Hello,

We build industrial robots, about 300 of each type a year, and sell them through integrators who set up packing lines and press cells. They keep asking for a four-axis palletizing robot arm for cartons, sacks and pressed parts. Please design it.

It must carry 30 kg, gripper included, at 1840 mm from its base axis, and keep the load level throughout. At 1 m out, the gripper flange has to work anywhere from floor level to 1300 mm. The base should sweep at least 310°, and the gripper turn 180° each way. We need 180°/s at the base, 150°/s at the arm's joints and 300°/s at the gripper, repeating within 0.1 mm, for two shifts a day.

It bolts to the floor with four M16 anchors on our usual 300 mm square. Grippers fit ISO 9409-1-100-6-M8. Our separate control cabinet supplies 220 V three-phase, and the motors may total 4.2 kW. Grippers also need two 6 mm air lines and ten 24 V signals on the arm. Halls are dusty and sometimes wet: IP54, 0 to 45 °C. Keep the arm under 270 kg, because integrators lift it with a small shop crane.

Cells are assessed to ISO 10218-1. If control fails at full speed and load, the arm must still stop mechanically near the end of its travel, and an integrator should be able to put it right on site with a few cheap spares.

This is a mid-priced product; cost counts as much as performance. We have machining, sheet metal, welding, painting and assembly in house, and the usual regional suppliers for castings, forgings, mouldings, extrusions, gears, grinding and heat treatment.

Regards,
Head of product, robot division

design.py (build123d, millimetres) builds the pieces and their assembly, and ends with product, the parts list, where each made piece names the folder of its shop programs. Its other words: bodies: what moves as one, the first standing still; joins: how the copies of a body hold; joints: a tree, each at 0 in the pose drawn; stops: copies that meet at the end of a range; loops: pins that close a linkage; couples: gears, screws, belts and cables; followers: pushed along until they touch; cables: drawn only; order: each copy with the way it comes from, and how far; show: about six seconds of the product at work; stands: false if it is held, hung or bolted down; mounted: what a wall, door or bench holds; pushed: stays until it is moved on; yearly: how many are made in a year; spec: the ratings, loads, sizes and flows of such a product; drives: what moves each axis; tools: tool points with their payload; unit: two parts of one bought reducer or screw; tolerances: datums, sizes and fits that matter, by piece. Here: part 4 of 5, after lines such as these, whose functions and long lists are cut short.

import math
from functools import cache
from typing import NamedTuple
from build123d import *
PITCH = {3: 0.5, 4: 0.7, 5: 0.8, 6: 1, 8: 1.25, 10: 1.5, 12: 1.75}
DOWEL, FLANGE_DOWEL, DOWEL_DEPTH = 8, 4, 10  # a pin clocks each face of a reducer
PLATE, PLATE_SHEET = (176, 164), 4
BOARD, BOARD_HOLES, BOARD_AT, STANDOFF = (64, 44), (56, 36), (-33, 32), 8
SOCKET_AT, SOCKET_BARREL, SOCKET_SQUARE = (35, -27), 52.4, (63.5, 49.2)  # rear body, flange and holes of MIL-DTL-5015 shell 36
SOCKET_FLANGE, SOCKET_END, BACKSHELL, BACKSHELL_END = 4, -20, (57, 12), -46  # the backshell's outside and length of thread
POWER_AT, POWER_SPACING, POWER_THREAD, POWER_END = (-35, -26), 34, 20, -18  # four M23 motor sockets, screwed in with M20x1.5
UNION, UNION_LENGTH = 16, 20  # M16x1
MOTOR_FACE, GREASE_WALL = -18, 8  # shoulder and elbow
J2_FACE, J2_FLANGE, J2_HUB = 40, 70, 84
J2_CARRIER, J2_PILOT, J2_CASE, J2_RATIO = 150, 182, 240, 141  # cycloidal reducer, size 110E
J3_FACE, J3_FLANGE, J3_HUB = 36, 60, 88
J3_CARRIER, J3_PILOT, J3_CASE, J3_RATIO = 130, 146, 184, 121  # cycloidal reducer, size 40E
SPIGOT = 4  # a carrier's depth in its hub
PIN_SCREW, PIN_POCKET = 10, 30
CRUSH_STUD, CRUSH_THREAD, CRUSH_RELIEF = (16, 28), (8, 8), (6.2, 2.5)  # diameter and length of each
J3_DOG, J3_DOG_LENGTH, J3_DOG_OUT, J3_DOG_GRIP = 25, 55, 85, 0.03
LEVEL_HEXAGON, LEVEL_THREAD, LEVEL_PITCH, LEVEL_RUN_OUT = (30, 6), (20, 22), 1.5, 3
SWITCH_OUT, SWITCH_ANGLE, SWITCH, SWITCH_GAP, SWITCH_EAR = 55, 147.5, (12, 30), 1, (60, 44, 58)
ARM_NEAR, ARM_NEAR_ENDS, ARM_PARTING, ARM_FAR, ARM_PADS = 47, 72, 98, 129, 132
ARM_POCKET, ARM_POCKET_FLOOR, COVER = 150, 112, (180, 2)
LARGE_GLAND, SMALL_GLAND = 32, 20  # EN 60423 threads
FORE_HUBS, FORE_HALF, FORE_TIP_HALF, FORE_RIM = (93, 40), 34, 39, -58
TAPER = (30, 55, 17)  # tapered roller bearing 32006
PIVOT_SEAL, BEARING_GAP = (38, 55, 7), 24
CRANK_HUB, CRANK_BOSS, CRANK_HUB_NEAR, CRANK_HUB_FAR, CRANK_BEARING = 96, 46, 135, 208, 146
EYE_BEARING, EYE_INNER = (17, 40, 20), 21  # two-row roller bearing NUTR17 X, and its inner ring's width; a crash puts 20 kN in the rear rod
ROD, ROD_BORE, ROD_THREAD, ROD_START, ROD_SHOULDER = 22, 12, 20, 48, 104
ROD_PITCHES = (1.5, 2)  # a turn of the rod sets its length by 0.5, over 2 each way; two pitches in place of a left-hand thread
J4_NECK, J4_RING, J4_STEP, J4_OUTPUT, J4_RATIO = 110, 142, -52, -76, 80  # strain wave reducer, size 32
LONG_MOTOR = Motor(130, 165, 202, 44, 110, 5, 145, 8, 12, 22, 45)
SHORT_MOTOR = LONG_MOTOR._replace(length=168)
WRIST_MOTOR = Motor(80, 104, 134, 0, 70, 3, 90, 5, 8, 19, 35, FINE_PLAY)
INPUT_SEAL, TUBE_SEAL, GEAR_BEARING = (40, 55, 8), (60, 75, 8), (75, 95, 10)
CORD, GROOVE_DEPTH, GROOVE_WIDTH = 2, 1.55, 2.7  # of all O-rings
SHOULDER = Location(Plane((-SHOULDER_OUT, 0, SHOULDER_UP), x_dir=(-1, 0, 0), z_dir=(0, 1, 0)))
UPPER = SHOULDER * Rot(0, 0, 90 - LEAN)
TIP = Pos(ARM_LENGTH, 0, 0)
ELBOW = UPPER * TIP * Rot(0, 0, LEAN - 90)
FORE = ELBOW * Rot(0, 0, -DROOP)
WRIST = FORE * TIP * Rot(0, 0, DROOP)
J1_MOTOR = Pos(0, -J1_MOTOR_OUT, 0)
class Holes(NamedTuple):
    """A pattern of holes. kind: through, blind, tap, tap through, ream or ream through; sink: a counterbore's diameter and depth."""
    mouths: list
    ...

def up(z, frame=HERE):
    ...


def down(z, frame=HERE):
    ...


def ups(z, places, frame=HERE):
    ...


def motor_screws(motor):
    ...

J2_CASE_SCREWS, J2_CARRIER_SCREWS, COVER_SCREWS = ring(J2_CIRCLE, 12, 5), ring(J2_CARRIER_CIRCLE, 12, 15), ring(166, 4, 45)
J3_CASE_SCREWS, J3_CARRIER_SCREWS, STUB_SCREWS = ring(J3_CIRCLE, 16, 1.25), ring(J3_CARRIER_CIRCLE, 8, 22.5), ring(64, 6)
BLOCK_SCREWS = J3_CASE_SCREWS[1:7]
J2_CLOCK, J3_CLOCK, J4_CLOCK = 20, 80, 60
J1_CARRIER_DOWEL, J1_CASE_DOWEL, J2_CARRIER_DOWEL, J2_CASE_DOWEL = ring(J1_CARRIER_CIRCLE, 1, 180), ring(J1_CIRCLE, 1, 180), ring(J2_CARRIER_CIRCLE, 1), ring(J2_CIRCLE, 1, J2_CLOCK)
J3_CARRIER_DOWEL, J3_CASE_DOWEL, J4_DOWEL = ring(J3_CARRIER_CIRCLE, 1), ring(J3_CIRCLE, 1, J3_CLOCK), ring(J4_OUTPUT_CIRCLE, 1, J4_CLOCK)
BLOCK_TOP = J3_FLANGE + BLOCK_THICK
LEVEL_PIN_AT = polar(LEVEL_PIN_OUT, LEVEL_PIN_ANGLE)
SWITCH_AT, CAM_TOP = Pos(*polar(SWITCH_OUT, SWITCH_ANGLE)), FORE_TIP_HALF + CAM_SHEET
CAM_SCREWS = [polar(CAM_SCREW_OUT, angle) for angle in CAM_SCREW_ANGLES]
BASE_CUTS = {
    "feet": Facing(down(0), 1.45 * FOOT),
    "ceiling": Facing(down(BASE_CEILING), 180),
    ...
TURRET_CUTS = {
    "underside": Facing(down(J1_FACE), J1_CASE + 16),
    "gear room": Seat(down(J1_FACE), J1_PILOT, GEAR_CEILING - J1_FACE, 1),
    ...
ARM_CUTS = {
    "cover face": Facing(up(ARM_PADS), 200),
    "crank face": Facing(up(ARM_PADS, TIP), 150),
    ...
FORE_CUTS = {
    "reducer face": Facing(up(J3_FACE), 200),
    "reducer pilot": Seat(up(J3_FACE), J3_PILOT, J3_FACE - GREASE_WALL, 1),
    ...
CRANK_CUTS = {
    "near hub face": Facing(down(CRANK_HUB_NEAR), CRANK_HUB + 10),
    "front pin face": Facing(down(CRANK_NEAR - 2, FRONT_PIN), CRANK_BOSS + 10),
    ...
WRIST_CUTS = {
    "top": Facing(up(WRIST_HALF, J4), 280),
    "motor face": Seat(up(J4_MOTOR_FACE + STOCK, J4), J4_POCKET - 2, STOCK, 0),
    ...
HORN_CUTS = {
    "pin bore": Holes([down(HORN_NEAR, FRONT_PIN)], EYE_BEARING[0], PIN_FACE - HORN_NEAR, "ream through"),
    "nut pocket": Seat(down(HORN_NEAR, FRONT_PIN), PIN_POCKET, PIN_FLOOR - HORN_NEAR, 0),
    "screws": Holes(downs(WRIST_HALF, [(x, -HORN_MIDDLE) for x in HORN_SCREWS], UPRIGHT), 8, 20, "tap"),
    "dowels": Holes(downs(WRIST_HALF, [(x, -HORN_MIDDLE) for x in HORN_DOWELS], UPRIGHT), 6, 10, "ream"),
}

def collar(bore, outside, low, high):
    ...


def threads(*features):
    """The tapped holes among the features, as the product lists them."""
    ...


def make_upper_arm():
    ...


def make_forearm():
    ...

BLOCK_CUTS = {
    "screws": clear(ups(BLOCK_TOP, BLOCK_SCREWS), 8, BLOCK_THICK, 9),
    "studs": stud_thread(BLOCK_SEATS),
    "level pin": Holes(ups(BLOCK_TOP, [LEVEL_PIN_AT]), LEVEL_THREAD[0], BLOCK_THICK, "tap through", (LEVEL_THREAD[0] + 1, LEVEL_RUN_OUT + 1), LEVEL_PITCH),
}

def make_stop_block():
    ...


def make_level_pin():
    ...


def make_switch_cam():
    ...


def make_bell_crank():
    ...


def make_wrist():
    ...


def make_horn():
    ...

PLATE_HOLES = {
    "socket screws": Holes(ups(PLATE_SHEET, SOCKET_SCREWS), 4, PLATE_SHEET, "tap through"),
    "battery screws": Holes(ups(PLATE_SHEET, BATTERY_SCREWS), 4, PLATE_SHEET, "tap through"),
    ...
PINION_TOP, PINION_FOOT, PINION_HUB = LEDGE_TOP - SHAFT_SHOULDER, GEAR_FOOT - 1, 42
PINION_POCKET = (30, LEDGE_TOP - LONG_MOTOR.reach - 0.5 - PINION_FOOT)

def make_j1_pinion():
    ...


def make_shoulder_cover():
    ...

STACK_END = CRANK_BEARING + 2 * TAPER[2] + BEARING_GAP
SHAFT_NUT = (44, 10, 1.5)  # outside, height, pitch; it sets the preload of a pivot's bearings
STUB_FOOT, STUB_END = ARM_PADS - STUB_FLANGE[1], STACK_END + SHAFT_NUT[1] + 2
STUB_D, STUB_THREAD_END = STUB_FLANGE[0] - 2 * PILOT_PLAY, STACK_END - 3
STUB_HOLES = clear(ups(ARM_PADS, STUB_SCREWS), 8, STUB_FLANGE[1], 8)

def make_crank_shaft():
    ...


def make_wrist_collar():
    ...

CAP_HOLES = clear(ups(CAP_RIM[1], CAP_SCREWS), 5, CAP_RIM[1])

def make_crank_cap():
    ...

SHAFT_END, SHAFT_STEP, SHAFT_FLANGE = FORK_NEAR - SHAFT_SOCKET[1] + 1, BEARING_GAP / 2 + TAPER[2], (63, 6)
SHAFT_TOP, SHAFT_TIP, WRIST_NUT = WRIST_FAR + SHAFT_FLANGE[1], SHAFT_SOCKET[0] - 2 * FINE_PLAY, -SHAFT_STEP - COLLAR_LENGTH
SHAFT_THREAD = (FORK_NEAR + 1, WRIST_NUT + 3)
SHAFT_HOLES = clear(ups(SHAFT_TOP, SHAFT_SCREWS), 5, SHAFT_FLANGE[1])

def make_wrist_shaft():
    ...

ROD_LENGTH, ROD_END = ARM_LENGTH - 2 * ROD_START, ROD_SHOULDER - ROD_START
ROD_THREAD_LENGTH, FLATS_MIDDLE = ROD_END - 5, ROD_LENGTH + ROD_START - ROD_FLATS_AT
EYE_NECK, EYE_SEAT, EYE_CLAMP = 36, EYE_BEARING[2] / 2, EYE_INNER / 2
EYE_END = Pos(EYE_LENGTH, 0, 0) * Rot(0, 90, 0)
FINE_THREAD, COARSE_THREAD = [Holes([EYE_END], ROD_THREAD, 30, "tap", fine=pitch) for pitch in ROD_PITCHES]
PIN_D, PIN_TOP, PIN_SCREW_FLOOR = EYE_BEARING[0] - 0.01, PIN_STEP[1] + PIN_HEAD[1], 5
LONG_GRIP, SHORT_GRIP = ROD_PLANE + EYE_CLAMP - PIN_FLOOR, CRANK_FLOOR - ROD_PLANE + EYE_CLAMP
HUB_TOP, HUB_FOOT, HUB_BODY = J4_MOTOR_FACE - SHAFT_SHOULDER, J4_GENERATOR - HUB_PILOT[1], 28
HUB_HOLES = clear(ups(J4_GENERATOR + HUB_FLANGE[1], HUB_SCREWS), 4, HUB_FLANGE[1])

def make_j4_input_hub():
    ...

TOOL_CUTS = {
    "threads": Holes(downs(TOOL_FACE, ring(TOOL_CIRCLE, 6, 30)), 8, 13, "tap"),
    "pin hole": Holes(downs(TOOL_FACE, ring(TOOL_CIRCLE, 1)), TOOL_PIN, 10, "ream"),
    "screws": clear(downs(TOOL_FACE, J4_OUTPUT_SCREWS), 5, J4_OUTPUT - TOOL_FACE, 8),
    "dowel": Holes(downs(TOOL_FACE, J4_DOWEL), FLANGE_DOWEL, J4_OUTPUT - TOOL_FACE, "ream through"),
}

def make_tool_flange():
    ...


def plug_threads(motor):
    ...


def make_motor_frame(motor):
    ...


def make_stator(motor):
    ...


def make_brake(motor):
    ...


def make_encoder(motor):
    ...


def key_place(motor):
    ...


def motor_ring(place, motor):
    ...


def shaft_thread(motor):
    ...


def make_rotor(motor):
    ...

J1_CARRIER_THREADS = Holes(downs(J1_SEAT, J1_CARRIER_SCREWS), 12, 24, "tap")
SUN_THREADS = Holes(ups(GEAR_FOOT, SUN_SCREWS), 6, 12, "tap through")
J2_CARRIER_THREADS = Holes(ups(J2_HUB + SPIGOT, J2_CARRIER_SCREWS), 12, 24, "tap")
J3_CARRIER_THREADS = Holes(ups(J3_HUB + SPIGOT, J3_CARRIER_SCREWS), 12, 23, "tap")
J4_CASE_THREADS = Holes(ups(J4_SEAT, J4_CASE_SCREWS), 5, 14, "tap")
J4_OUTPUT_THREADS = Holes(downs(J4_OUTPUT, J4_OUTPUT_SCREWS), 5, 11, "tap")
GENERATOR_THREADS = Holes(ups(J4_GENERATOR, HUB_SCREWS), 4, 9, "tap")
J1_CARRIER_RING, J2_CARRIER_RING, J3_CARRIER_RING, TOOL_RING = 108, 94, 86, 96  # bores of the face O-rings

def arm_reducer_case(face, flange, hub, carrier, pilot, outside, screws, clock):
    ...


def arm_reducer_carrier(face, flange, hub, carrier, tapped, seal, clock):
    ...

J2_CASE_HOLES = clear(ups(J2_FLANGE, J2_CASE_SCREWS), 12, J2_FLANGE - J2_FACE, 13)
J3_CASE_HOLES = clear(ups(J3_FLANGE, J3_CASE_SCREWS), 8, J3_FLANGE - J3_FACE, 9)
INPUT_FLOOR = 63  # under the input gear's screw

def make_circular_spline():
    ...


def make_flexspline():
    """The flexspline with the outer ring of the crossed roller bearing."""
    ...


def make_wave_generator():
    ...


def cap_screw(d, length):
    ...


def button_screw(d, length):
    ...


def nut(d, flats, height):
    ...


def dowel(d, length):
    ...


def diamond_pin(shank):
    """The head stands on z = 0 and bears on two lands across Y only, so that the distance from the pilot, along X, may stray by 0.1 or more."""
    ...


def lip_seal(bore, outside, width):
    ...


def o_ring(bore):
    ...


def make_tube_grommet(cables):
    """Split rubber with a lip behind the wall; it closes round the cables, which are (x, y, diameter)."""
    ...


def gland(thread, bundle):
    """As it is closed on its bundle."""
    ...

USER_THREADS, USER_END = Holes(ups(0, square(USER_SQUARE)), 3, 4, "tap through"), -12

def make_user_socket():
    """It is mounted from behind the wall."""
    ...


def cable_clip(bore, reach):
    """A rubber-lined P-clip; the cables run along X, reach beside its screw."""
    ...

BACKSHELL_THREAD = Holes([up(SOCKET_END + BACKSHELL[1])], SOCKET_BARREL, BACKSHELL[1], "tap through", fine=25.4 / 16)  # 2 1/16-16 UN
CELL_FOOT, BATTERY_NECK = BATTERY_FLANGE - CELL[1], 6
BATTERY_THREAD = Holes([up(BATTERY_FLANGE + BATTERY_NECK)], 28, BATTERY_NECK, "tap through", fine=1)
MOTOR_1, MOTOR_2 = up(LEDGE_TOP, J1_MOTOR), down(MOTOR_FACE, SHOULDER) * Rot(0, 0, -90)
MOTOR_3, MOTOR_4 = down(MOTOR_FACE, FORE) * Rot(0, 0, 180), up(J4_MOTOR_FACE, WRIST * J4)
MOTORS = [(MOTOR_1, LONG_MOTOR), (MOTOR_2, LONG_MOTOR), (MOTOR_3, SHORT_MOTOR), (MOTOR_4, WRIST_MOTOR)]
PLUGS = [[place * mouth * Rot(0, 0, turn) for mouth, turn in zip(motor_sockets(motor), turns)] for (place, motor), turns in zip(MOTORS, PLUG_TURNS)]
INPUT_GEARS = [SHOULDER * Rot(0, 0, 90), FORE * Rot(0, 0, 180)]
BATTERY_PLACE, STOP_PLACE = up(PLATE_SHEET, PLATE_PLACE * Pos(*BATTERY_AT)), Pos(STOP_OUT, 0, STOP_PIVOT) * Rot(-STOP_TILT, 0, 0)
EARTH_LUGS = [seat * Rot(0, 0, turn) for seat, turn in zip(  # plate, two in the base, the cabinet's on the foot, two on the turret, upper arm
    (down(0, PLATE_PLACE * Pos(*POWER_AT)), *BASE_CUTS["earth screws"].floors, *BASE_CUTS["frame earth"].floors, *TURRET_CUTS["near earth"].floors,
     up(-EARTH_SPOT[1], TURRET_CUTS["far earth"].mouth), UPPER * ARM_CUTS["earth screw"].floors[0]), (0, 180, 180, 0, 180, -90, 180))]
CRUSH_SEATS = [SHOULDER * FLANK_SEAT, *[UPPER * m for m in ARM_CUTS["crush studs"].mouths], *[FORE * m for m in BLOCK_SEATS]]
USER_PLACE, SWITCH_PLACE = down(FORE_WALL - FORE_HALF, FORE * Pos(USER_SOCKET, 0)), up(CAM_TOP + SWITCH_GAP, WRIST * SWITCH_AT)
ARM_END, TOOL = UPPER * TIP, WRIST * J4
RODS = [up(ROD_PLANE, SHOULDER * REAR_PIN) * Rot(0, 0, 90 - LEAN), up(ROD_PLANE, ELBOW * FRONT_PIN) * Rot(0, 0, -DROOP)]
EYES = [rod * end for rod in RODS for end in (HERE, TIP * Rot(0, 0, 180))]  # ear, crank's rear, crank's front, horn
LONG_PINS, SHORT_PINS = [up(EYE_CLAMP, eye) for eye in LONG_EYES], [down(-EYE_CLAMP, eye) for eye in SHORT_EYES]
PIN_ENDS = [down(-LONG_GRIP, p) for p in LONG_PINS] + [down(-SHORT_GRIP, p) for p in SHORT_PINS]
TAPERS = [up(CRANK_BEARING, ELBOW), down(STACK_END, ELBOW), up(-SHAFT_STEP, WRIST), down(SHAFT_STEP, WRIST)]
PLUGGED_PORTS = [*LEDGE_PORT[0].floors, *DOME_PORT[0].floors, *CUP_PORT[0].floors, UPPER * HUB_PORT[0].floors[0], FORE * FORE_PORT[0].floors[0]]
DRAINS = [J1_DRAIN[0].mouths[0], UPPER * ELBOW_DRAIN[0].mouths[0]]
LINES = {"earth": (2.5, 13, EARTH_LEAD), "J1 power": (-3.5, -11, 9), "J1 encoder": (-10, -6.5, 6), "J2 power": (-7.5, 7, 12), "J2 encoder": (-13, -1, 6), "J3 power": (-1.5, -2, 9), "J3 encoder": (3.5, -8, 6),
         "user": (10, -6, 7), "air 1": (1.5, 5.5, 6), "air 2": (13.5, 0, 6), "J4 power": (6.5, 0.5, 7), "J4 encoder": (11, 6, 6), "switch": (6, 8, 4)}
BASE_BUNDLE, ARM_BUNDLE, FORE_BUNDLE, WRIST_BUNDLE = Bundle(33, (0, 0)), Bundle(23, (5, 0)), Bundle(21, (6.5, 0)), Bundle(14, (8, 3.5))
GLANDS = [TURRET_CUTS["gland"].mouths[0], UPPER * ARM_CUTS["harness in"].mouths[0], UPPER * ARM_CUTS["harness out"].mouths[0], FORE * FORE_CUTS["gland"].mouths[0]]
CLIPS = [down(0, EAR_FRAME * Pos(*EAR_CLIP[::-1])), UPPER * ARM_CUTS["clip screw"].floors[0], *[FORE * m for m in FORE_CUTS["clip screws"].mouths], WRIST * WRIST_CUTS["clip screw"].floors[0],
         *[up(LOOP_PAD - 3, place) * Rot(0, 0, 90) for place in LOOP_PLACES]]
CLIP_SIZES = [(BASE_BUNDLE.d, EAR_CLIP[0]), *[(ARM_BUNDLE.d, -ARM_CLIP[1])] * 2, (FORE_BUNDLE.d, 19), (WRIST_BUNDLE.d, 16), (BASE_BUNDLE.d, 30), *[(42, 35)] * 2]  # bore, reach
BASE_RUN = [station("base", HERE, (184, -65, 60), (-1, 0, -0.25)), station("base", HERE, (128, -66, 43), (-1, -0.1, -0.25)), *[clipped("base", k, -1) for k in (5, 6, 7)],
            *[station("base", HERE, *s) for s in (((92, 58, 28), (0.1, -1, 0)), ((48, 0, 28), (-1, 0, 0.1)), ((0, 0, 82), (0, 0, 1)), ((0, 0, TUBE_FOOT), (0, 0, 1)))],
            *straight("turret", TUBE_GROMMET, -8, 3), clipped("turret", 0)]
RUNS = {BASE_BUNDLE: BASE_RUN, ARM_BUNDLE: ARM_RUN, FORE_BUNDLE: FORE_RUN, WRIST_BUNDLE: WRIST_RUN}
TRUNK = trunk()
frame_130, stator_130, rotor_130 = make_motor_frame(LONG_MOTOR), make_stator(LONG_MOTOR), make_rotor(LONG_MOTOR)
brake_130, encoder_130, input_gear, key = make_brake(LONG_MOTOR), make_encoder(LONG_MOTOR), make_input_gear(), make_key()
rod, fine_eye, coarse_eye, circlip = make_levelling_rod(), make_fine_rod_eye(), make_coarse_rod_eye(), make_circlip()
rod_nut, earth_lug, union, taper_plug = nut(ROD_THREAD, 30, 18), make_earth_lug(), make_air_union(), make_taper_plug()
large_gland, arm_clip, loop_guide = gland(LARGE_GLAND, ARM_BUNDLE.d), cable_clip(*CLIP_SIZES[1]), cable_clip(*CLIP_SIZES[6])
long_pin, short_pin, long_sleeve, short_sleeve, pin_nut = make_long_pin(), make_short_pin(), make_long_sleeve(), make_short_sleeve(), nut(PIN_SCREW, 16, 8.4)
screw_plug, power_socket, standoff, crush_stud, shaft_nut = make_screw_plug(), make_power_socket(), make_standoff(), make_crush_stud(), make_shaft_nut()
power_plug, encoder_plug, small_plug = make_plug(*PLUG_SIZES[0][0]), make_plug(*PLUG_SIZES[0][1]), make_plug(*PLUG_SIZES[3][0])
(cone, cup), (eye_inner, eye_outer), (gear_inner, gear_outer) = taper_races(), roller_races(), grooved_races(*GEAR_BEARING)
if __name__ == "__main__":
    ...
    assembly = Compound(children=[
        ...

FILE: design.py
        J1_MOTOR * make_j1_pinion(),  # J1 pinion-1
        motor_ring(*MOTORS[0]) * o_ring(LONG_MOTOR.pilot - 2 * CORD),  # J1 motor O-ring-1
        motor_ring(*MOTORS[3]) * o_ring(WRIST_MOTOR.pilot - 2 * CORD),  # J4 motor O-ring-1

        MOTOR_1 * frame_130,  # J1 motor frame-1
        MOTOR_1 * stator_130,  # J1 motor stator-1
        MOTOR_1 * brake_130,  # J1 motor brake-1
        MOTOR_1 * encoder_130,  # J1 motor encoder-1
        MOTOR_1 * rotor_130,  # J1 motor rotor-1
        MOTOR_2 * frame_130,  # J2 motor frame-1
        MOTOR_2 * stator_130,  # J2 motor stator-1
        MOTOR_2 * brake_130,  # J2 motor brake-1
        MOTOR_2 * encoder_130,  # J2 motor encoder-1
        MOTOR_2 * rotor_130,  # J2 motor rotor-1
        MOTOR_3 * make_motor_frame(SHORT_MOTOR),  # J3 motor frame-1
        MOTOR_3 * make_stator(SHORT_MOTOR),  # J3 motor stator-1
        MOTOR_3 * make_brake(SHORT_MOTOR),  # J3 motor brake-1
        MOTOR_3 * make_encoder(SHORT_MOTOR),  # J3 motor encoder-1
        MOTOR_3 * make_rotor(SHORT_MOTOR),  # J3 motor rotor-1
        MOTOR_4 * make_motor_frame(WRIST_MOTOR),  # J4 motor frame-1
        MOTOR_4 * make_stator(WRIST_MOTOR),  # J4 motor stator-1
        MOTOR_4 * make_brake(WRIST_MOTOR),  # J4 motor brake-1
        MOTOR_4 * make_encoder(WRIST_MOTOR),  # J4 motor encoder-1
        MOTOR_4 * make_rotor(WRIST_MOTOR),  # J4 motor rotor-1
        *[place * key_place(motor) * key for place, motor in MOTORS],  # Motor key
        *[m * cap_screw(8, 25) for place, motor in MOTORS[:3] for m in ups(motor.flange, motor_screws(motor), place)],  # Motor screw
        *[m * cap_screw(5, 16) for m in ups(WRIST_MOTOR.flange, motor_screws(WRIST_MOTOR), MOTOR_4)],  # J4 motor screw
        *[p * collar(6.6, 27, 0, 3) for p in (down(PINION_FOOT + PINION_POCKET[1], J1_MOTOR), down(HUB_FOOT, TOOL))],  # Shaft end washer
        *[p * cap_screw(6, 20) for p in (down(PINION_FOOT + PINION_POCKET[1] - 3, J1_MOTOR), down(HUB_FOOT - 3, TOOL))],  # Shaft end screw, thread lock
        *[p * power_plug for p, _ in PLUGS[:3]],  # Power plug
        *[p * encoder_plug for _, p in PLUGS[:3]],  # Encoder plug
        PLUGS[3][0] * small_plug,  # J4 plug-1
        PLUGS[3][1] * small_plug,  # J4 encoder plug-1
        *[p * input_gear for p in INPUT_GEARS[:1]],  # J2 reducer input gear
        *[p * input_gear for p in INPUT_GEARS[1:]],  # J3 reducer input gear
        *[up(INPUT_FLOOR, p) * collar(6.7, 10, 0, 1) for p in INPUT_GEARS],  # Sealing washer
        *[up(INPUT_FLOOR + 1, p) * cap_screw(6, 50) for p in INPUT_GEARS],  # Input gear screw, thread lock
        *[up(MOTOR_FACE + 6, p) * lip_seal(*INPUT_SEAL) for p in (SHOULDER, FORE)],  # Input seal
        *[p * screw_plug for p in PLUGGED_PORTS],  # Grease plug

        SHOULDER * arm_reducer_case(J2_FACE, J2_FLANGE, J2_HUB, J2_CARRIER, J2_PILOT, J2_CASE, J2_CASE_HOLES, J2_CASE_DOWEL),  # J2 reducer case-1
        UPPER * arm_reducer_carrier(J2_FACE, J2_FLANGE, J2_HUB, J2_CARRIER, J2_CARRIER_THREADS, J2_CARRIER_RING, J2_CARRIER_DOWEL),  # J2 reducer carrier-1
        up(J2_FACE - 8, SHOULDER) * o_ring(J2_PILOT - 2 * GROOVE_DEPTH - 0.4),  # J2 case O-ring-1
        up(J2_HUB + SPIGOT - GROOVE_DEPTH / 2, UPPER) * o_ring(J2_CARRIER_RING),  # J2 carrier O-ring-1
        *[SHOULDER * m * cap_screw(12, 35) for m in J2_CASE_HOLES.floors],  # J2 case screw
        *[p * crush_stud for p in CRUSH_SEATS],  # Crush stud
        UPPER * make_upper_arm(),  # Upper arm-1
        *[UPPER * m * cap_screw(12, 45) for m in ARM_CUTS["J2 carrier screws"].floors],  # J2 carrier screw
        up(ARM_PADS, UPPER) * make_shoulder_cover(),  # Shoulder cover-1
        *[m * button_screw(5, 10) for m in ups(ARM_PADS + COVER[1], COVER_SCREWS, UPPER)],  # Cover screw
        up(J3_FLANGE + 2, ARM_END * Pos(-J3_DOG_OUT, 0)) * dowel(J3_DOG, J3_DOG_LENGTH),  # J3 stop dog-1

        FORE * arm_reducer_case(J3_FACE, J3_FLANGE, J3_HUB, J3_CARRIER, J3_PILOT, J3_CASE, J3_CASE_HOLES, J3_CASE_DOWEL),  # J3 reducer case-1
        ARM_END * arm_reducer_carrier(J3_FACE, J3_FLANGE, J3_HUB, J3_CARRIER, J3_CARRIER_THREADS, J3_CARRIER_RING, J3_CARRIER_DOWEL),  # J3 reducer carrier-1
        up(J3_FACE - 8, FORE) * o_ring(J3_PILOT - 2 * GROOVE_DEPTH - 0.4),  # J3 case O-ring-1
        up(J3_HUB + SPIGOT - GROOVE_DEPTH / 2, ARM_END) * o_ring(J3_CARRIER_RING),  # J3 carrier O-ring-1
        *[FORE * m * cap_screw(8, 30) for at, m in zip(J3_CASE_SCREWS, J3_CASE_HOLES.floors) if at not in BLOCK_SCREWS],  # J3 case screw
        FORE * make_stop_block(),  # Stop block-1
        up(BLOCK_TOP, FORE * Pos(*LEVEL_PIN_AT)) * make_level_pin(),  # Level pin-1
        *[FORE * m * cap_screw(8, 55) for m in BLOCK_CUTS["screws"].floors],  # Stop block screw
        *[UPPER * m * cap_screw(12, 45) for m in ARM_CUTS["J3 carrier screws"].floors],  # J3 carrier screw
        FORE * make_forearm(),  # Forearm-1
        *[FORE * m * button_screw(6, 10) for m in FORE_CUTS["hose clip threads"].mouths + FORE_CUTS["far clip threads"].mouths],  # Hose clip screw
        up(FORE_TIP_HALF, FORE * TIP) * make_switch_cam(),  # Switch cam-1
        *[m * button_screw(5, 12) for m in ups(CAM_TOP, CAM_SCREWS, FORE * TIP)],  # Cam screw, thread lock
        USER_PLACE * make_user_socket(),  # User socket-1
        *[FORE * m * button_screw(3, 12) for m in FORE_CUTS["user socket screws"].mouths],  # User socket screw

        ARM_END * make_crank_shaft(),  # Crank shaft-1
        *[ARM_END * m * cap_screw(8, 20) for m in STUB_HOLES.floors],  # Crank shaft screw, thread lock
        ELBOW * make_bell_crank(),  # Bell crank-1
        *[p * cone for p in TAPERS],  # Taper bearing inner ring
        *[p * cup for p in TAPERS],  # Taper bearing outer ring
        *[p * lip_seal(*PIVOT_SEAL) for p in (up(CRANK_HUB_NEAR + 1, ELBOW), up(0.5 - FORE_TIP_HALF, WRIST), down(FORE_TIP_HALF - 0.5, WRIST))],  # Pivot seal
        up(STACK_END, ELBOW) * shaft_nut,  # Crank nut-1
        up(CRANK_HUB_FAR, ELBOW) * make_crank_cap(),  # Crank cap-1
        *[up(CRANK_HUB_FAR, ELBOW) * m * cap_screw(5, 14) for m in CAP_HOLES.floors],  # Crank cap screw

        *[p * Pos(ROD_START, 0, 0) * Rot(0, 90, 0) * rod for p in RODS],  # Levelling rod
        *[p * fine_eye for p in EYES[::2]],  # Fine rod eye
        *[p * coarse_eye for p in EYES[1::2]],  # Coarse rod eye
        *[p * EYE_END * rod_nut for p in EYES[::2]],  # Fine lock nut
        *[p * EYE_END * rod_nut for p in EYES[1::2]],  # Coarse lock nut
        *[p * eye_inner for p in EYES],  # Eye bearing inner ring
        *[p * eye_outer for p in EYES],  # Eye bearing outer ring
        *[up(EYE_SEAT + 0.05, p) * circlip for p in EYES],  # Circlip
        *[p * long_pin for p in LONG_PINS],  # Long pin
        *[p * short_pin for p in SHORT_PINS],  # Short pin
        *[down(-EYE_INNER, p) * long_sleeve for p in LONG_PINS],  # Long sleeve
        *[down(-EYE_INNER, p) * short_sleeve for p in SHORT_PINS],  # Short sleeve
        *[up(PIN_SCREW_FLOOR, p) * cap_screw(PIN_SCREW, 90) for p in LONG_PINS],  # Long pin screw
        *[up(PIN_SCREW_FLOOR, p) * cap_screw(PIN_SCREW, 80) for p in SHORT_PINS],  # Short pin screw
        *[p * collar(10.5, 25, 0, 4) for p in PIN_ENDS],  # Pin washer
        *[up(4, p) * pin_nut for p in PIN_ENDS],  # Pin nut, thread lock

        WRIST * make_wrist(),  # Wrist-1
        WRIST * make_horn(),  # Horn-1
        *[WRIST * m * cap_screw(8, 70) for m in WRIST_CUTS["horn screws"].floors],  # Horn screw
        *[up(-12, WRIST * m) * dowel(6, 20) for m in WRIST_CUTS["horn dowels"].mouths],  # Horn dowel
        WRIST * make_wrist_shaft(),  # Wrist shaft-1
        *[WRIST * m * cap_screw(5, 16) for m in SHAFT_HOLES.floors],  # Wrist shaft screw
        down(WRIST_NUT, WRIST) * shaft_nut,  # Wrist nut-1
        down(-SHAFT_STEP, WRIST) * make_wrist_collar(),  # Wrist collar-1
        SWITCH_PLACE * collar(0, SWITCH[0], 0, SWITCH[1]),  # Limit switch-1
        WRIST * WRIST_CUTS["switch"].floors[0] * nut(SWITCH[0], 17, 4),  # Switch nut-1
        TOOL * make_circular_spline(),  # J4 reducer circular spline-1
        TOOL * make_flexspline(),  # J4 reducer flexspline-1
        TOOL * make_wave_generator(),  # J4 reducer wave generator-1
        *[WRIST * m * cap_screw(5, 25) for m in WRIST_CUTS["reducer screws"].floors],  # J4 case screw
        TOOL * make_j4_input_hub(),  # J4 input hub-1
        *[TOOL * m * cap_screw(4, 14) for m in HUB_HOLES.floors],  # Input hub screw, thread lock
        up(J4_OUTPUT + GROOVE_DEPTH / 2, TOOL) * o_ring(TOOL_RING),  # Flange O-ring-1
        TOOL * make_tool_flange(),  # Tool flange-1
        *[TOOL * m * cap_screw(5, 20) for m in TOOL_CUTS["screws"].floors],  # Tool flange screw
        up(J4_OUTPUT, TOOL * Pos(*J4_DOWEL[0]) * Rot(0, 0, J4_CLOCK)) * diamond_pin(FLANGE_DOWEL),  # Flange dowel-1

        up(-3, TRUNK[len(BASE_RUN) - 2][2]) * make_tube_grommet(LINES.values()),  # Tube grommet-1
        *[p * large_gland for p in GLANDS[:3]],  # Large gland
        GLANDS[3] * gland(SMALL_GLAND, WRIST_BUNDLE.d),  # Small gland-1
        CLIPS[0] * cable_clip(*CLIP_SIZES[0]),  # Turret cable clip-1
        *[p * arm_clip for p in CLIPS[1:3]],  # Arm cable clip
        CLIPS[3] * cable_clip(*CLIP_SIZES[3]),  # Forearm cable clip-1
        CLIPS[4] * cable_clip(*CLIP_SIZES[4]),  # Wrist cable clip-1
        CLIPS[5] * cable_clip(*CLIP_SIZES[5]),  # Base cable clip-1
        *[p * loop_guide for p in CLIPS[6:]],  # Loop guide
        *[p * cap_screw(6, 12) for p in [up(3, p) for p in CLIPS[:5]] + [down(0, p) for p in CLIPS[5:]]],  # Clip screw
    ])


# ---------------------------------------------------------------- the product
def made(name, material, finish, *features):
    return {name: {"folder": name.lower().replace(" ", "_"), "material": material, "finish": finish, **({"threads": threads(*features)} if threads(*features) else {})}}


def bought(what, grams, finish="steel", material="steel", holes=(), more=()):
    tapped = threads(*holes) + list(more)
    return {"bought": what, "grams": grams, "finish": finish, "material": material, **({"threads": tapped} if tapped else {})}


def male(d, pitch, start, end):
    return {"male": True, "d": d, "pitch": pitch, "from": [0, 0, start], "to": [0, 0, end]}


def servo(axis, what, motor, grams):
    parts = zip(("frame", "stator", "brake", "encoder", "rotor"), grams, ("#2b2b2d paint", "copper", "steel", "black plastic", "steel"), ("aluminium", "steel", "steel", "PC", "steel"),
                (plug_threads(motor), (), (), (), [shaft_thread(motor)]))
    return {f"{axis} motor {part}": bought(what, mass, finish, material, holes) for part, mass, finish, material, holes in parts}


def copies(name, last, first=1):
    return [f"{name}-{k}" for k in range(first, last + 1)]


def ones(*names):
    return [f"{name}-1" for name in names]


def housing(axis):
    return ones(*[f"{axis} motor {part}" for part in ("frame", "stator", "brake", "encoder")])


def bearing(name, k):
    return [f"{name} bearing inner ring-{k}", f"{name} bearing outer ring-{k}"]


def put(names, way=None, travel=60, **more):
    step = {"put": [names] if isinstance(names, str) else names, **more}
    return {**step, "from": way, "travel": travel} if way else step


def point(place, x=0.0, y=0.0, z=0.0):
    return [round(v, 2) for v in (place * Pos(x, y, z)).position]


def heading(place, x=0.0, y=0.0, z=1.0):
    return [round(v, 5) for v in ((place * Pos(x, y, z)).position - place.position).normalized()]

def hinge(name, on, moves, place, axis, span=None, **more):
    return {"name": name, "type": "hinge", "on": on, "moves": moves, "at": point(place), "axis": axis, **({"range": span} if span else {}), **more}


ABOVE, BELOW, NEAR, FAR, BEHIND, AHEAD = [0, 0, 1], [0, 0, -1], [0, -1, 0], [0, 1, 0], [1, 0, 0], [-1, 0, 0]
WHITE, BLACK_STEEL = "#f1f1ef paint", "blackened steel"
J1_REDUCER = "hollow cycloidal reducer size 120C, ratio 36.75, 1176 N m, with output seal and main bearings for a tilting moment of 3920 N m"  # J2's peak puts 3260 on them
J2_REDUCER = "cycloidal reducer size 110E, ratio 141, 1078 N m, with main bearings and output seal"
J3_REDUCER = "cycloidal reducer size 40E, ratio 121, 412 N m, with main bearings and output seal"
J4_REDUCER = "strain wave reducer size 32, ratio 80, with crossed roller output bearing"
SERVO = "AC servo motor {} frame, 220 V, {} kW, {} N m, to {} rpm, with shaft seal, 24 V brake {} N m and 23-bit multi-turn absolute encoder"
# Cap screws are of class 12.9; the M12 of the carriers are drawn up to 40 kN, which the iron under their heads bears, and the rod pins' M10 to 30 kN.
# Liquid sealant goes on the threads through the socket plate, under the crank's cap and under the J4 reducer, and thread lock on the crush studs
# and the level pin; neither is drawn
SCREWS = {
    "Tube screw": "M4x14", "Earth screw": "M5x8", "J1 carrier screw": "M12x45", "J1 case screw": "M10x60",
    "Centre gear screw, thread lock": "M6x20", "Motor screw": "M8x25", "J4 motor screw": "M5x16", "Shaft end screw, thread lock": "M6x20", "Input gear screw, thread lock": "M6x50", "J2 case screw": "M12x35",
    "J2 carrier screw": "M12x45", "J3 case screw": "M8x30", "Stop block screw": "M8x55", "J3 carrier screw": "M12x45",
    "Crank shaft screw, thread lock": "M8x20", "Crank cap screw": "M5x14", "Long pin screw": "M10x90", "Short pin screw": "M10x80", "Horn screw": "M8x70",
    "Wrist shaft screw": "M5x16", "J4 case screw": "M5x25", "Input hub screw, thread lock": "M4x14", "Tool flange screw": "M5x20", "Clip screw": "M6x12",
}
O_RINGS = {"Tube": 57, "J1 carrier": J1_CARRIER_RING, "J1 case": 195.5, "J2 case": 178.5, "J2 carrier": J2_CARRIER_RING, "J3 case": 142.5, "J3 carrier": J3_CARRIER_RING, "Flange": TOOL_RING,
           "J1 motor": LONG_MOTOR.pilot - 2 * CORD, "J4 motor": WRIST_MOTOR.pilot - 2 * CORD}
PLUG_THREAD = [male(16, 1, 0, -6)]

PIECES = {
    **made("Base", "cast iron", WHITE, *BASE_CUTS.values()),
    **made("Drum", "ductile iron", WHITE),
    **made("Turret", "ductile iron", WHITE, *TURRET_CUTS.values()),
    **made("Upper arm", "ductile iron", WHITE, *ARM_CUTS.values()),
    **made("Forearm", "aluminium A356", WHITE, *FORE_CUTS.values()),  # temper T6 of ASTM B26
    **made("Bell crank", "aluminium A356", WHITE, *CRANK_CUTS.values()),  # temper T6 of ASTM B26
    **made("Wrist", "aluminium A356", WHITE, *WRIST_CUTS.values()),  # temper T6 of ASTM B26
    **made("Horn", "aluminium 6061-T6", WHITE, *HORN_CUTS.values()),
    **made("Socket plate", "steel DC01", WHITE, *PLATE_HOLES.values()),
    **made("Bottom cover", "steel DC01", WHITE),
    **made("Gasket", "foam", "black rubber"),  # closed-cell EPDM
    **made("Bottom gasket", "foam", "black rubber"),
    **made("Battery board", "FR4", "green plastic"),
    **made("Shoulder cover", "steel DC01", WHITE),
    **made("Cable tube", "steel C45", BLACK_STEEL),
    **made("Stop pin", "structural steel S355", BLACK_STEEL),
    **made("Stop block", "structural steel S355", WHITE, *BLOCK_CUTS.values()),
    "Crush stud": {"folder": "crush_stud", "material": "aluminium 1050-H14", "finish": "aluminium", "threads": [male(CRUSH_THREAD[0], PITCH[CRUSH_THREAD[0]], -CRUSH_THREAD[1], -CRUSH_RELIEF[1])]},
    "Level pin": {"folder": "level_pin", "material": "structural steel S355", "finish": WHITE, "threads": [male(LEVEL_THREAD[0], LEVEL_PITCH, -LEVEL_THREAD[1], -LEVEL_RUN_OUT)]},
    **made("Switch cam", "steel DC01", WHITE),
    **made("Centre gear", "alloy steel 42CrMo4", "steel"),
    **made("J1 pinion", "case-hardening steel 16MnCr5", "steel"),
    "Crank shaft": {"folder": "crank_shaft", "material": "alloy steel 42CrMo4", "finish": BLACK_STEEL, "threads": [male(TAPER[0], SHAFT_NUT[2], STUB_END, STUB_THREAD_END)]},
    "Wrist shaft": {"folder": "wrist_shaft", "material": "alloy steel 42CrMo4", "finish": BLACK_STEEL, "threads": [male(TAPER[0], SHAFT_NUT[2], *SHAFT_THREAD)]},
    **made("Wrist collar", "steel C45", BLACK_STEEL),
    **made("Crank cap", "aluminium 6061-T6", WHITE),
    "Levelling rod": {"folder": "levelling_rod", "material": "structural steel S355", "finish": WHITE,
                      "threads": [male(ROD_THREAD, ROD_PITCHES[0], 0, ROD_THREAD_LENGTH), male(ROD_THREAD, ROD_PITCHES[1], ROD_LENGTH, ROD_LENGTH - ROD_THREAD_LENGTH)]},
    **made("Fine rod eye", "alloy steel 42CrMo4", WHITE, FINE_THREAD),
    **made("Coarse rod eye", "alloy steel 42CrMo4", WHITE, COARSE_THREAD),
    **made("Long pin", "alloy steel 42CrMo4", WHITE),
    **made("Short pin", "alloy steel 42CrMo4", WHITE),
    **made("Long sleeve", "steel C45", WHITE),
    **made("Short sleeve", "steel C45", WHITE),
    **made("J4 input hub", "steel C45", BLACK_STEEL),
    **made("Tool flange", "steel C45", "steel", *TOOL_CUTS.values()),

    **servo("J1", SERVO.format(130, 1.3, 8.3, 3000, 16), LONG_MOTOR, (3100, 4000, 1400, 150, 2200)),
    **servo("J2", SERVO.format(130, 1.5, 9.6, 4500, 16), LONG_MOTOR, (3100, 4200, 1400, 150, 2200)),
    **servo("J3", SERVO.format(130, 1.0, 4.8, 4500, 12), SHORT_MOTOR, (2700, 2900, 1400, 150, 1600)),
    **servo("J4", SERVO.format(80, 0.4, 1.3, 5000, 2.5), WRIST_MOTOR, (800, 800, 450, 100, 550)),
    "J1 reducer carrier": bought(J1_REDUCER, 11200, holes=[J1_CARRIER_THREADS]),
    "J1 reducer case": bought(J1_REDUCER, 7000, WHITE),
    "J1 reducer sun gear": bought(J1_REDUCER, 1300, holes=[SUN_THREADS]),
    "J2 reducer carrier": bought(J2_REDUCER, 9400, holes=[J2_CARRIER_THREADS]),
    "J2 reducer case": bought(J2_REDUCER, 7500, WHITE),
    "J2 reducer input gear": bought(J2_REDUCER, 450),
    "J3 reducer carrier": bought(J3_REDUCER, 5400, holes=[J3_CARRIER_THREADS]),
    "J3 reducer case": bought(J3_REDUCER, 3450, WHITE),
    "J3 reducer input gear": bought(J3_REDUCER, 450),
    "J4 reducer circular spline": bought(J4_REDUCER, 1000, holes=[J4_CASE_THREADS]),
    "J4 reducer flexspline": bought(J4_REDUCER, 1650, holes=[J4_OUTPUT_THREADS]),
    "J4 reducer wave generator": bought(J4_REDUCER, 450, holes=[GENERATOR_THREADS]),
    "Gear bearing inner ring": bought("ball bearing 61815 C3, 75x95x10", 65),
    "Gear bearing outer ring": bought("ball bearing 61815 C3, 75x95x10", 85),
    "Wave spring": {**bought("wave spring washer for a 95 bearing, 300 N", 3, BLACK_STEEL, "spring steel"), "flexible": True},
    "Taper bearing inner ring": bought("tapered roller bearing 32006, 30x55x17", 115),
    "Taper bearing outer ring": bought("tapered roller bearing 32006, 30x55x17", 55),
    **{f"Eye bearing {part} ring": bought("sealed two-row roller bearing NUTR17 X, 17x40x21, static rating 22 kN", grams) for part, grams in (("inner", 75), ("outer", 72))},
    "Tube seal": bought("radial shaft seal 60x75x8 FKM", 24, "black rubber", "rubber FKM"),
    "Input seal": bought("radial shaft seal 40x55x8 FKM", 16, "black rubber", "rubber FKM"),
    "Pivot seal": bought("radial shaft seal 38x55x7 NBR", 15, "black rubber", "rubber NBR"),
    **{f"{name} O-ring": {"bought": f"ORING {bore}x{CORD}"} for name, bore in O_RINGS.items()},
    **{name: {"bought": f"ISO4762 {size}", "finish": BLACK_STEEL} for name, size in SCREWS.items()},
    "Plate screw": {"bought": "ISO7380 M5x12"},
    "Cam screw, thread lock": {"bought": "ISO7380 M5x12"},
    "Cover screw": {"bought": "ISO7380 M5x10"},
    "Bottom screw": {"bought": "ISO7380 M5x10"},
    "Socket screw": {"bought": "ISO7380 M4x8"},
    "Board screw": {"bought": "ISO7380 M3x6"},
    "User socket screw": {"bought": "ISO7380 M3x12"},
    "Hose clip screw": {"bought": "ISO7380 M6x10", "finish": WHITE},
    **{f"{kind} lock nut": bought(f"hexagon nut ISO 8673 M20x{pitch}", 64, WHITE, holes=[Holes([up(18)], ROD_THREAD, 18, "tap", fine=pitch)]) for kind, pitch in zip(("Fine", "Coarse"), ROD_PITCHES)},
    **{name: bought("self-locking slotted nut GUK M30x1.5", 55, "zinc steel", holes=[Holes([up(SHAFT_NUT[1])], TAPER[0], SHAFT_NUT[1], "tap", fine=SHAFT_NUT[2])]) for name in ("Crank nut", "Wrist nut")},
    "Pin nut, thread lock": {"bought": "ISO4032 M10", "finish": BLACK_STEEL},  # class 10
    **{name: {"bought": f"ISO2338 {size}"} for name, size in (("Horn dowel", "6x20"), ("J1 case dowel", "8x50"), ("Stop pivot dowel", "16x60"))},
    "J3 stop dog": bought("hardened dowel pin ISO 8734, 25 m6 x 55", 210),
    "Reducer dowel": bought("diamond locating pin, head 10, shank 8 m6, hardened", 7),
    "Flange dowel": bought("diamond locating pin, head 6, shank 4 m6, hardened", 2),
    "Pin washer": bought("hardened heavy washer DIN 7349, 10.5x25x4, 300 HV", 12, BLACK_STEEL),  # it bridges the pin's bore, which is wider than the nut
    "Shaft end washer": bought("shaft end washer 6.6x27x3", 12, BLACK_STEEL),
    "Sealing washer": bought("bonded sealing washer 6.7x10x1", 0.3),
    "Gasket spacer": bought("spacer ring 5.3x8x2", 0.4, "zinc steel"),
    "Circlip": bought("internal circlip DIN 472, 40x1.75", 5, BLACK_STEEL, "spring steel"),
    "Motor key": bought("parallel key DIN 6885 A, 6x6x22", 6),
    "Grease plug": bought("screw plug DIN 908 M10x1 with sealing ring", 7, BLACK_STEEL, more=[male(10, 1, 0, -8)]),
    "Drain plug": bought("taper screw plug DIN 906 M10x1", 4, "zinc steel", more=[male(10, 1, 0, -8)]),
    "Stop pin buffer": bought("polyurethane sleeve 30x36x60, 90 Shore A", 22, "black rubber", "rubber PU"),
    "Limit switch": bought("inductive safety limit switch M12x1, flush, 24 V, two channels, 2 mm on steel", 25, "steel", "brass", more=[male(SWITCH[0], 1, 0, SWITCH[1])]),
    "Switch nut": bought("thin hexagon nut M12x1", 4, "steel", "brass", [Holes([up(4)], SWITCH[0], 4, "tap", fine=1)]),
    "Power socket": bought("sealed screw-in motor socket M23, each in its own keying, 5 poles and earth, 630 V 30 A, crimp contacts for 0.35 to 2.5 and for 2.5 to 4 mm2", 60, "zinc steel", "brass",
                           more=[male(POWER_THREAD, 1.5, 0, -8)]),
    "Signal socket": bought("panel socket MIL-DTL-5015 36-10, 48 crimp contacts of size 16 with reduced barrels for 0.2 to 0.5 mm2", 170, "zinc steel", "aluminium",
                            more=[male(SOCKET_BARREL, BACKSHELL_THREAD.pitch, SOCKET_END, SOCKET_END + BACKSHELL[1] + 2)]),
    "Backshell": bought("screened backshell with cable clamp for MIL-DTL-5015 shell 36", 90, "zinc steel", "aluminium", [BACKSHELL_THREAD]),
    "Socket gasket": bought("flange gasket for MIL-DTL-5015 shell 36", 3, "black rubber", "rubber NBR"),
    "User socket": bought("sealed circular panel socket with cable clamp, 12 poles, keyed, 24 V 2 A", 22, "#2b2b2d paint", "aluminium", [USER_THREADS]),
    "Air union": bought("bulkhead push-in union M16x1 for 6 mm hose, 10 bar", 8, "white plastic", "PBT-GF30", more=[male(UNION, 1, 0, 3 - UNION_LENGTH)]),
    "Power plug": bought("angled motor plug, 6 poles, keyed, 500 V 30 A", 90, "#2b2b2d paint", "aluminium", more=PLUG_THREAD),
    "Encoder plug": bought("angled encoder plug, 7 poles, keyed", 45, "#2b2b2d paint", "aluminium", more=PLUG_THREAD),
    "J4 plug": bought("angled motor plug M16, 6 poles, keyed, 250 V 9 A", 25, "#2b2b2d paint", "aluminium", more=PLUG_THREAD),
    "J4 encoder plug": bought("angled encoder plug M16, 7 poles, keyed unlike the motor plug", 25, "#2b2b2d paint", "aluminium", more=PLUG_THREAD),
    "Encoder battery": bought("encoder battery 3.6 V 8.5 Ah, primary cell ER26500", 52, "#6a4c9c plastic"),
    "Battery holder": bought("sealed panel battery holder for one C cell, with screw cap", 26, "black plastic", "PA6", [BATTERY_THREAD]),
    "Battery cap": bought("sealed panel battery holder for one C cell, with screw cap", 8, "black plastic", "PA6", more=[male(BATTERY_THREAD.d, 1, 0, 1 - BATTERY_NECK)]),
    "Standoff": bought("hexagon standoff M3x8, male and female", 2, "brass", "brass", [Holes([up(STANDOFF)], 3, 6, "tap")], [male(3, 0.5, 0, -PLATE_SHEET)]),
    "Earth lug": bought("toothed ring terminal M5 for 4 to 6 mm2", 2, "brass", "brass"),
    "Tube grommet": bought("split snap-in grommet 50 for 13 cables", 18, "light grey rubber", "rubber NBR"),
    "Tube bush": bought("flanged cable bush 45x50x30", 17, "white plastic", "acetal (POM)"),
    **{f"{name} gland": bought(f"cable gland M{d}x1.5 with strain relief", grams, "light grey plastic", "PA6", more=[male(d, 1.5, 0, -9)]) for name, d, grams in (("Large", LARGE_GLAND, 24), ("Small", SMALL_GLAND, 9))},
    **{f"{name} cable clip": bought(f"rubber-lined P-clip DIN 3016, {bundle.d}", grams, "zinc steel") for name, bundle, grams in zip(("Turret", "Arm", "Forearm", "Wrist"), RUNS, (22, 17, 16, 11))},
    "Base cable clip": bought(f"rubber-lined P-clip with long tab, {BASE_BUNDLE.d}", 24, "zinc steel"),
    "Loop guide": bought(f"plastic P-clip with rounded edges, {CLIP_SIZES[6][0]}", 6, "black plastic", "PA6"),
}


def pin_stack(kind, k, eye):
    end = k + 2 * (kind == "Short")
    return [f"{kind} pin-{k}", f"{kind} sleeve-{k}", f"{kind} pin screw-{k}", f"Pin washer-{end}", f"Pin nut, thread lock-{end}", f"Eye bearing inner ring-{eye}"]


def rod_end(n, part="rod eye"):
    """The four ends are counted as the eyes are."""
    return f"{'Fine' if n % 2 else 'Coarse'} {part}-{(n + 1) // 2}"


def rod_body(k):
    ends = [c for n in (2 * k - 1, 2 * k) for c in (rod_end(n), rod_end(n, "lock nut"), f"Circlip-{n}")]
    return [f"Levelling rod-{k}", *ends, *copies("Eye bearing outer ring", 2 * k, 2 * k - 1)]


BODIES = {
    "base": ["Base-1"],
    "stop pin": ones("Stop pin", "Stop pin buffer"),
    "turret": [*ones("Turret", "Drum", "J1 reducer case", "J1 case O-ring", "J1 case dowel", "Wave spring", "Tube seal", "J2 reducer case", "J2 case O-ring", "Input seal", "Tube grommet", "Large gland",
                     "J1 motor O-ring", "Crush stud", "Turret cable clip", "Clip screw"), "Gear bearing outer ring-2", "Reducer dowel-2", *copies("Earth lug", 6, 5), *copies("Earth screw", 6, 5),
               *housing("J1"), *housing("J2"), *copies("J1 case screw", 12), *copies("Motor screw", 8), *copies("Power plug", 2), *copies("Encoder plug", 2), *copies("Grease plug", 3),
               *copies("J2 case screw", 12), *pin_stack("Long", 1, 1)],
    "centre gear": [*ones("Centre gear", "J1 reducer sun gear"), *copies("Centre gear screw, thread lock", 6), *copies("Gear bearing inner ring", 2)],
    "J1 rotor": ones("J1 motor rotor", "J1 pinion", "Motor key", "Shaft end washer", "Shaft end screw, thread lock"),
    "upper arm": [*ones("Upper arm", "J2 reducer carrier", "J2 carrier O-ring", "J3 reducer carrier", "J3 carrier O-ring", "Shoulder cover", "Crank shaft", "Crank nut",
                        "J3 stop dog", "Arm cable clip"), "Earth lug-7", "Earth screw-7", "Clip screw-2", "Grease plug-4", "Drain plug-2", *copies("J2 carrier screw", 12), *copies("J3 carrier screw", 8), *copies("Cover screw", 4),
                  *copies("Crush stud", 3, 2), *copies("Reducer dowel", 4, 3), *copies("Crank shaft screw, thread lock", 6), *copies("Taper bearing inner ring", 2), *copies("Large gland", 3, 2)],
    "J2 rotor": [*ones("J2 motor rotor", "J2 reducer input gear", "Input gear screw, thread lock", "Sealing washer"), "Motor key-2"],
    "forearm": [*ones("Forearm", "J3 reducer case", "J3 case O-ring", "Stop block", "Level pin", "Switch cam", "Small gland", "User socket", "Forearm cable clip"), *housing("J3"), "Input seal-2", "Power plug-3", "Encoder plug-3",
                "Grease plug-5", "Reducer dowel-5", "Arm cable clip-2", *copies("Clip screw", 4, 3), *copies("User socket screw", 4), *copies("Air union", 4, 3),
                *copies("Motor screw", 12, 9), *copies("J3 case screw", 10), *copies("Crush stud", 5, 4), *copies("Stop block screw", 6), *copies("Hose clip screw", 12), *copies("Cam screw, thread lock", 2),
                *copies("Taper bearing outer ring", 4, 3), *copies("Pivot seal", 3, 2)],
    "J3 rotor": [*ones("J3 motor rotor", "J3 reducer input gear"), "Input gear screw, thread lock-2", "Sealing washer-2", "Motor key-3"],
    "crank": [*ones("Bell crank", "Crank cap", "Pivot seal"), *copies("Crank cap screw", 4), *copies("Taper bearing outer ring", 2), *pin_stack("Short", 1, 2), *pin_stack("Short", 2, 3)],
    "rear rod": rod_body(1),
    "front rod": rod_body(2),
    "wrist": [*ones("Wrist", "Horn", "Wrist shaft", "Wrist collar", "Wrist nut", "J4 reducer circular spline", "J4 motor O-ring", "Limit switch", "Switch nut", "Wrist cable clip"),
              *housing("J4"), "Clip screw-5",
              *copies("Horn screw", 2), *copies("Horn dowel", 2), *copies("Wrist shaft screw", 4), *copies("J4 case screw", 8), *copies("J4 motor screw", 4), *ones("J4 plug", "J4 encoder plug"),
              *copies("Taper bearing inner ring", 4, 3), *pin_stack("Long", 2, 4)],
    "J4 rotor": [*ones("J4 motor rotor", "J4 input hub", "J4 reducer wave generator"), "Motor key-4", "Shaft end washer-2", "Shaft end screw, thread lock-2", *copies("Input hub screw, thread lock", 4)],
    "flange": [*ones("Tool flange", "J4 reducer flexspline", "Flange O-ring", "Flange dowel"), *copies("Tool flange screw", 12)],
}

# Shaft seals, the tube's bush and m6 dowels are sold oversize for their H7 seats, and are drawn at their nominal size
PRESSED = [
    ("Gear bearing inner ring-1", "J1 reducer sun gear-1"), ("Gear bearing inner ring-2", "Centre gear-1"),
    ("Tube seal-1", "Turret-1"), ("Input seal-1", "Turret-1"), ("Input seal-2", "Forearm-1"), ("Pivot seal-1", "Bell crank-1"), ("Pivot seal-2", "Forearm-1"), ("Pivot seal-3", "Forearm-1"),
    *[(f"Taper bearing outer ring-{k}", "Bell crank-1" if k < 3 else "Forearm-1") for k in range(1, 5)],
    *[(f"Eye bearing outer ring-{k}", rod_end(k)) for k in range(1, 5)],
    *[(dowel, "Wrist-1") for dowel in copies("Horn dowel", 2)],
    *zip(copies("Reducer dowel", 5), ones("Base", "Turret", "Upper arm", "Upper arm", "Forearm")),
    *zip(ones("J1 case dowel", "Flange dowel", "Stop pivot dowel", "J3 stop dog"), ones("Turret", "Tool flange", "Base", "Upper arm")),
    ("Tube bush-1", "Cable tube-1"), ("Stop pin buffer-1", "Stop pin-1"), ("Tube grommet-1", "Turret-1"),
]


# ---------------------------------------------------------------- order of assembly
def motor_steps(k, *on_shaft):
    return {"group": f"J{k} drive", "steps": [put([*housing(f"J{k}"), f"J{k} motor rotor-1"]), put(f"Motor key-{k}", heading(MOTORS[k - 1][0], 1, 0, 0), 12), *on_shaft]}


def plug_steps(k, power, signal):
    return put([power, signal], heading(PLUGS[k - 1][0]), 15)


def rod_steps(k):
    steps = [put(f"Levelling rod-{k}")]
    for n in (2 * k - 1, 2 * k):
        end = heading(EYES[n - 1], -1, 0, 0)
        steps += [put(rod_end(n, "lock nut"), end, 45), put(rod_end(n), end, 30), put(bearing("Eye", n), FAR, 35), put(f"Circlip-{n}", FAR, 10)]
    return {"group": f"rod {k}", "steps": [*steps, put(f"Long sleeve-{k}", NEAR, 10), put(f"Short sleeve-{k}", FAR, 10)]}


def pin_steps(kind, k):
    pin, _, screw, washer, lock = pin_stack(kind, k, 1)[:5]
    head, tail = (FAR, NEAR) if kind == "Long" else (NEAR, FAR)
    return [put(pin, head, LONG_GRIP if kind == "Long" else SHORT_GRIP), put(screw, head, 95), put(washer, tail, 30), put(lock, tail, 30)]


def clip_steps(k, clip):
    way = heading(CLIPS[k - 1]) if k <= 5 else BELOW
    return [put(clip, way, 15 if k <= 5 else 70), put(f"Clip screw-{k}", way, 20)]


def earth_steps(*numbers):
    return [put(f"Earth {part}-{k}", heading(EARTH_LUGS[k - 1]), 15) for k in numbers for part in ("lug", "screw")]


def stud_steps(*numbers):
    return [put(f"Crush stud-{k}", heading(CRUSH_SEATS[k - 1]), 12) for k in numbers]


# The robot is built on an open stand that holds the base by its four feet; the base stays open from below until it is cabled.
ORDER = [
    put("Base-1"), put("Reducer dowel-1", ABOVE, 20), put("Drain plug-1", FAR, 15),
    {"group": "stop pin", "steps": [put("Stop pin-1"), put("Stop pin buffer-1", heading(STOP_PLACE), 65)]},
    put("@stop pin", heading(STOP_PLACE), 110), put("Stop pivot dowel-1", BEHIND, 70),
    {"group": "tube", "steps": [put("Cable tube-1"), put("Tube O-ring-1", ABOVE, 165), put("Tube bush-1", BELOW, 35)]},
    put("@tube", BELOW, 190), put(copies("Tube screw", 4), BELOW, 20),
    # The gears take their bearings on the bench, pressed by the inner rings with the far end of the hub on the anvil. The outer rings slide
    # into their seats, and the wave spring holds the lower one on its shoulder in the carrier.
    {"group": "gears", "steps": [
        put("J1 reducer sun gear-1"), put(bearing("Gear", 1), BELOW, 20), put("Centre gear-1", ABOVE, 20), put(copies("Centre gear screw, thread lock", 6), ABOVE, 40),
        put(bearing("Gear", 2), ABOVE, 20)]},
    {"group": "J1 reducer", "steps": [put(ones("J1 reducer carrier", "J1 reducer case")), put("J1 case O-ring-1", ABOVE, 20), put("J1 carrier O-ring-1", BELOW, 10), put("@gears", ABOVE, 30)]},
    {"group": "turret", "steps": [
        put("Turret-1"), put("Tube seal-1", BELOW, 80), put("Wave spring-1", BELOW, 70), put("J1 case dowel-1", BELOW, 20), put("@J1 reducer", BELOW, 70), put("Drum-1", BELOW, 80),
        put(copies("J1 case screw", 12), BELOW, 80), put("Grease plug-1", NEAR, 20), put("Grease plug-2", FAR, 20), put("Grease plug-3", NEAR, 80), put("Input seal-1", NEAR, 80),
        put("Reducer dowel-2", FAR, 20), *stud_steps(1), put("Large gland-1", FAR, 15)]},
    put("@turret", ABOVE, 160), put(copies("J1 carrier screw", 12), BELOW, 50),
    motor_steps(1, put("J1 pinion-1", BELOW, 50), put("Shaft end washer-1", BELOW, 20), put("Shaft end screw, thread lock-1", BELOW, 35)),
    put("J1 motor O-ring-1", ABOVE, 15), put("@J1 drive", ABOVE, 70), put(copies("Motor screw", 4), ABOVE, 30), plug_steps(1, "Power plug-1", "Encoder plug-1"),

    {"group": "J2 reducer", "steps": [put(ones("J2 reducer case", "J2 reducer carrier")), put("J2 case O-ring-1", NEAR, 25), put("J2 carrier O-ring-1", FAR, 10)]},
    put("@J2 reducer", FAR, 70), put(copies("J2 case screw", 12), FAR, 55),
    {"group": "upper arm", "steps": [
        put("Upper arm-1"), put(["J3 stop dog-1", *copies("Reducer dowel", 4, 3)], NEAR, 35), *stud_steps(2, 3),
        put("Drain plug-2", heading(DRAINS[1]), 15), put("Large gland-2", FAR, 15), put("Large gland-3", heading(GLANDS[2]), 15)]},
    put("@upper arm", FAR, 60), put(copies("J2 carrier screw", 12), FAR, 70), put("Grease plug-4", FAR, 35), put("Shoulder cover-1", FAR, 20), put(copies("Cover screw", 4), FAR, 20),
    motor_steps(2, put("J2 reducer input gear-1", FAR, 50), put("Sealing washer-1", FAR, 15), put("Input gear screw, thread lock-1", FAR, 65)),
    put("@J2 drive", NEAR, 160), put(copies("Motor screw", 8, 5), NEAR, 30), plug_steps(2, "Power plug-2", "Encoder plug-2"),

    {"group": "J3 reducer", "steps": [put(ones("J3 reducer case", "J3 reducer carrier")), put("J3 case O-ring-1", NEAR, 25), put("J3 carrier O-ring-1", FAR, 10)]},
    {"group": "forearm", "steps": [
        put("Forearm-1"), put("Input seal-2", NEAR, 60), put("Grease plug-5", NEAR, 60), put("Reducer dowel-5", FAR, 20), put("@J3 reducer", FAR, 40), put(copies("J3 case screw", 10), FAR, 50),
        put("Stop block-1", FAR, 35), put(copies("Stop block screw", 6), FAR, 70), *stud_steps(4, 5), put("Level pin-1", FAR, 25),
        put(bearing("Taper", 3), NEAR, 35), put(bearing("Taper", 4), FAR, 35), put("Pivot seal-2", NEAR, 15), put("Pivot seal-3", FAR, 15), put("Wrist collar-1", NEAR, 15), put("Small gland-1", FAR, 15),
        put("User socket-1", path=[[0, 26, 0], [100 * v for v in heading(FORE, 0, 1, 0)]]), put(copies("User socket screw", 4), NEAR, 20), put(copies("Air union", 4, 3), NEAR, 25),
        put(copies("Hose clip screw", 6), NEAR, 20), put(copies("Hose clip screw", 12, 7), FAR, 20), put("Switch cam-1", FAR, 10), put(copies("Cam screw, thread lock", 2), FAR, 20)]},
    put("@forearm", NEAR, 60), put(copies("J3 carrier screw", 8), FAR, 70),
    motor_steps(3, put("J3 reducer input gear-1", FAR, 50), put("Sealing washer-2", FAR, 15), put("Input gear screw, thread lock-2", FAR, 65)),
    put("@J3 drive", NEAR, 140), put(copies("Motor screw", 12, 9), NEAR, 30), plug_steps(3, "Power plug-3", "Encoder plug-3"),

    put("Crank shaft-1", FAR, 25), put(copies("Crank shaft screw, thread lock", 6), FAR, 35),
    {"group": "crank", "steps": [put("Bell crank-1"), put(bearing("Taper", 1), NEAR, 35), put("Pivot seal-1", NEAR, 15), put(bearing("Taper", 2), FAR, 30)]},
    put("@crank", FAR, 80), put("Crank nut-1", FAR, 20), put("Crank cap-1", FAR, 30), put(copies("Crank cap screw", 4), FAR, 35),

    {"group": "J4 reducer", "steps": [
        put(ones("J4 reducer circular spline", "J4 reducer flexspline", "J4 reducer wave generator")), put("J4 input hub-1", ABOVE, 30), put(copies("Input hub screw, thread lock", 4), ABOVE, 40)]},
    motor_steps(4),
    {"group": "flange", "steps": [put("Tool flange-1"), put("Flange dowel-1", ABOVE, 20)]},
    {"group": "wrist", "steps": [
        put("Wrist-1"), put(copies("Horn dowel", 2), ABOVE, 20), put("Horn-1", ABOVE, 20), put(copies("Horn screw", 2), BELOW, 90),
        put("@J4 reducer", BELOW, 30), put(copies("J4 case screw", 8), ABOVE, 80), put("J4 motor O-ring-1", ABOVE, 60), put("@J4 drive", ABOVE, 90), put(copies("J4 motor screw", 4), ABOVE, 25),
        put("Shaft end washer-2", BELOW, 40), put("Shaft end screw, thread lock-2", BELOW, 50), put("Flange O-ring-1", BELOW, 10), put("@flange", BELOW, 20),
        put(copies("Tool flange screw", 12), BELOW, 35), plug_steps(4, "J4 plug-1", "J4 encoder plug-1")]},
    put("@wrist", AHEAD, 120), put("Wrist nut-1", ABOVE, 65), put("Wrist shaft-1", FAR, 145), put(copies("Wrist shaft screw", 4), FAR, 25),
    put("Limit switch-1", FAR, 30), put("Switch nut-1", FAR, 20),

    rod_steps(1), put("@rod 1", heading(RODS[0], 0, 1, 0), 70), *pin_steps("Long", 1), *pin_steps("Short", 1),
    rod_steps(2), put("@rod 2", heading(RODS[1], 0, 1, 0), 70), *pin_steps("Long", 2), *pin_steps("Short", 2),

    # Here each line comes finished and tested, with its plug at one end and crimped contacts at the other. These go first, from the motor down
    # through glands and tube into the open base, where the turn is laid and clipped from below; then they go out by the box's mouth and click
    # into their sockets. The plugs are listed with their motors
    put("Tube grommet-1", ABOVE, 15),
    *[step for k, clip in enumerate(["Turret cable clip-1", *copies("Arm cable clip", 2), *ones("Forearm cable clip", "Wrist cable clip", "Base cable clip"), *copies("Loop guide", 2)], 1)
      for step in clip_steps(k, clip)],
    *earth_steps(2, 3, 4, 5, 6, 7),
    {"group": "panel", "steps": [
        put("Socket plate-1"), *earth_steps(1), put(copies("Standoff", 4), AHEAD, 10), put("Battery board-1", AHEAD, 10), put(copies("Board screw", 4), AHEAD, 15),
        put(copies("Air union", 2), BEHIND, 25), put(copies("Power socket", 4), BEHIND, 25), put("Socket gasket-1", BEHIND, 10), put(ones("Signal socket", "Battery holder"), BEHIND, 60),
        put(copies("Socket screw", 6), BEHIND, 15), put("Backshell-1", AHEAD, 20)]},
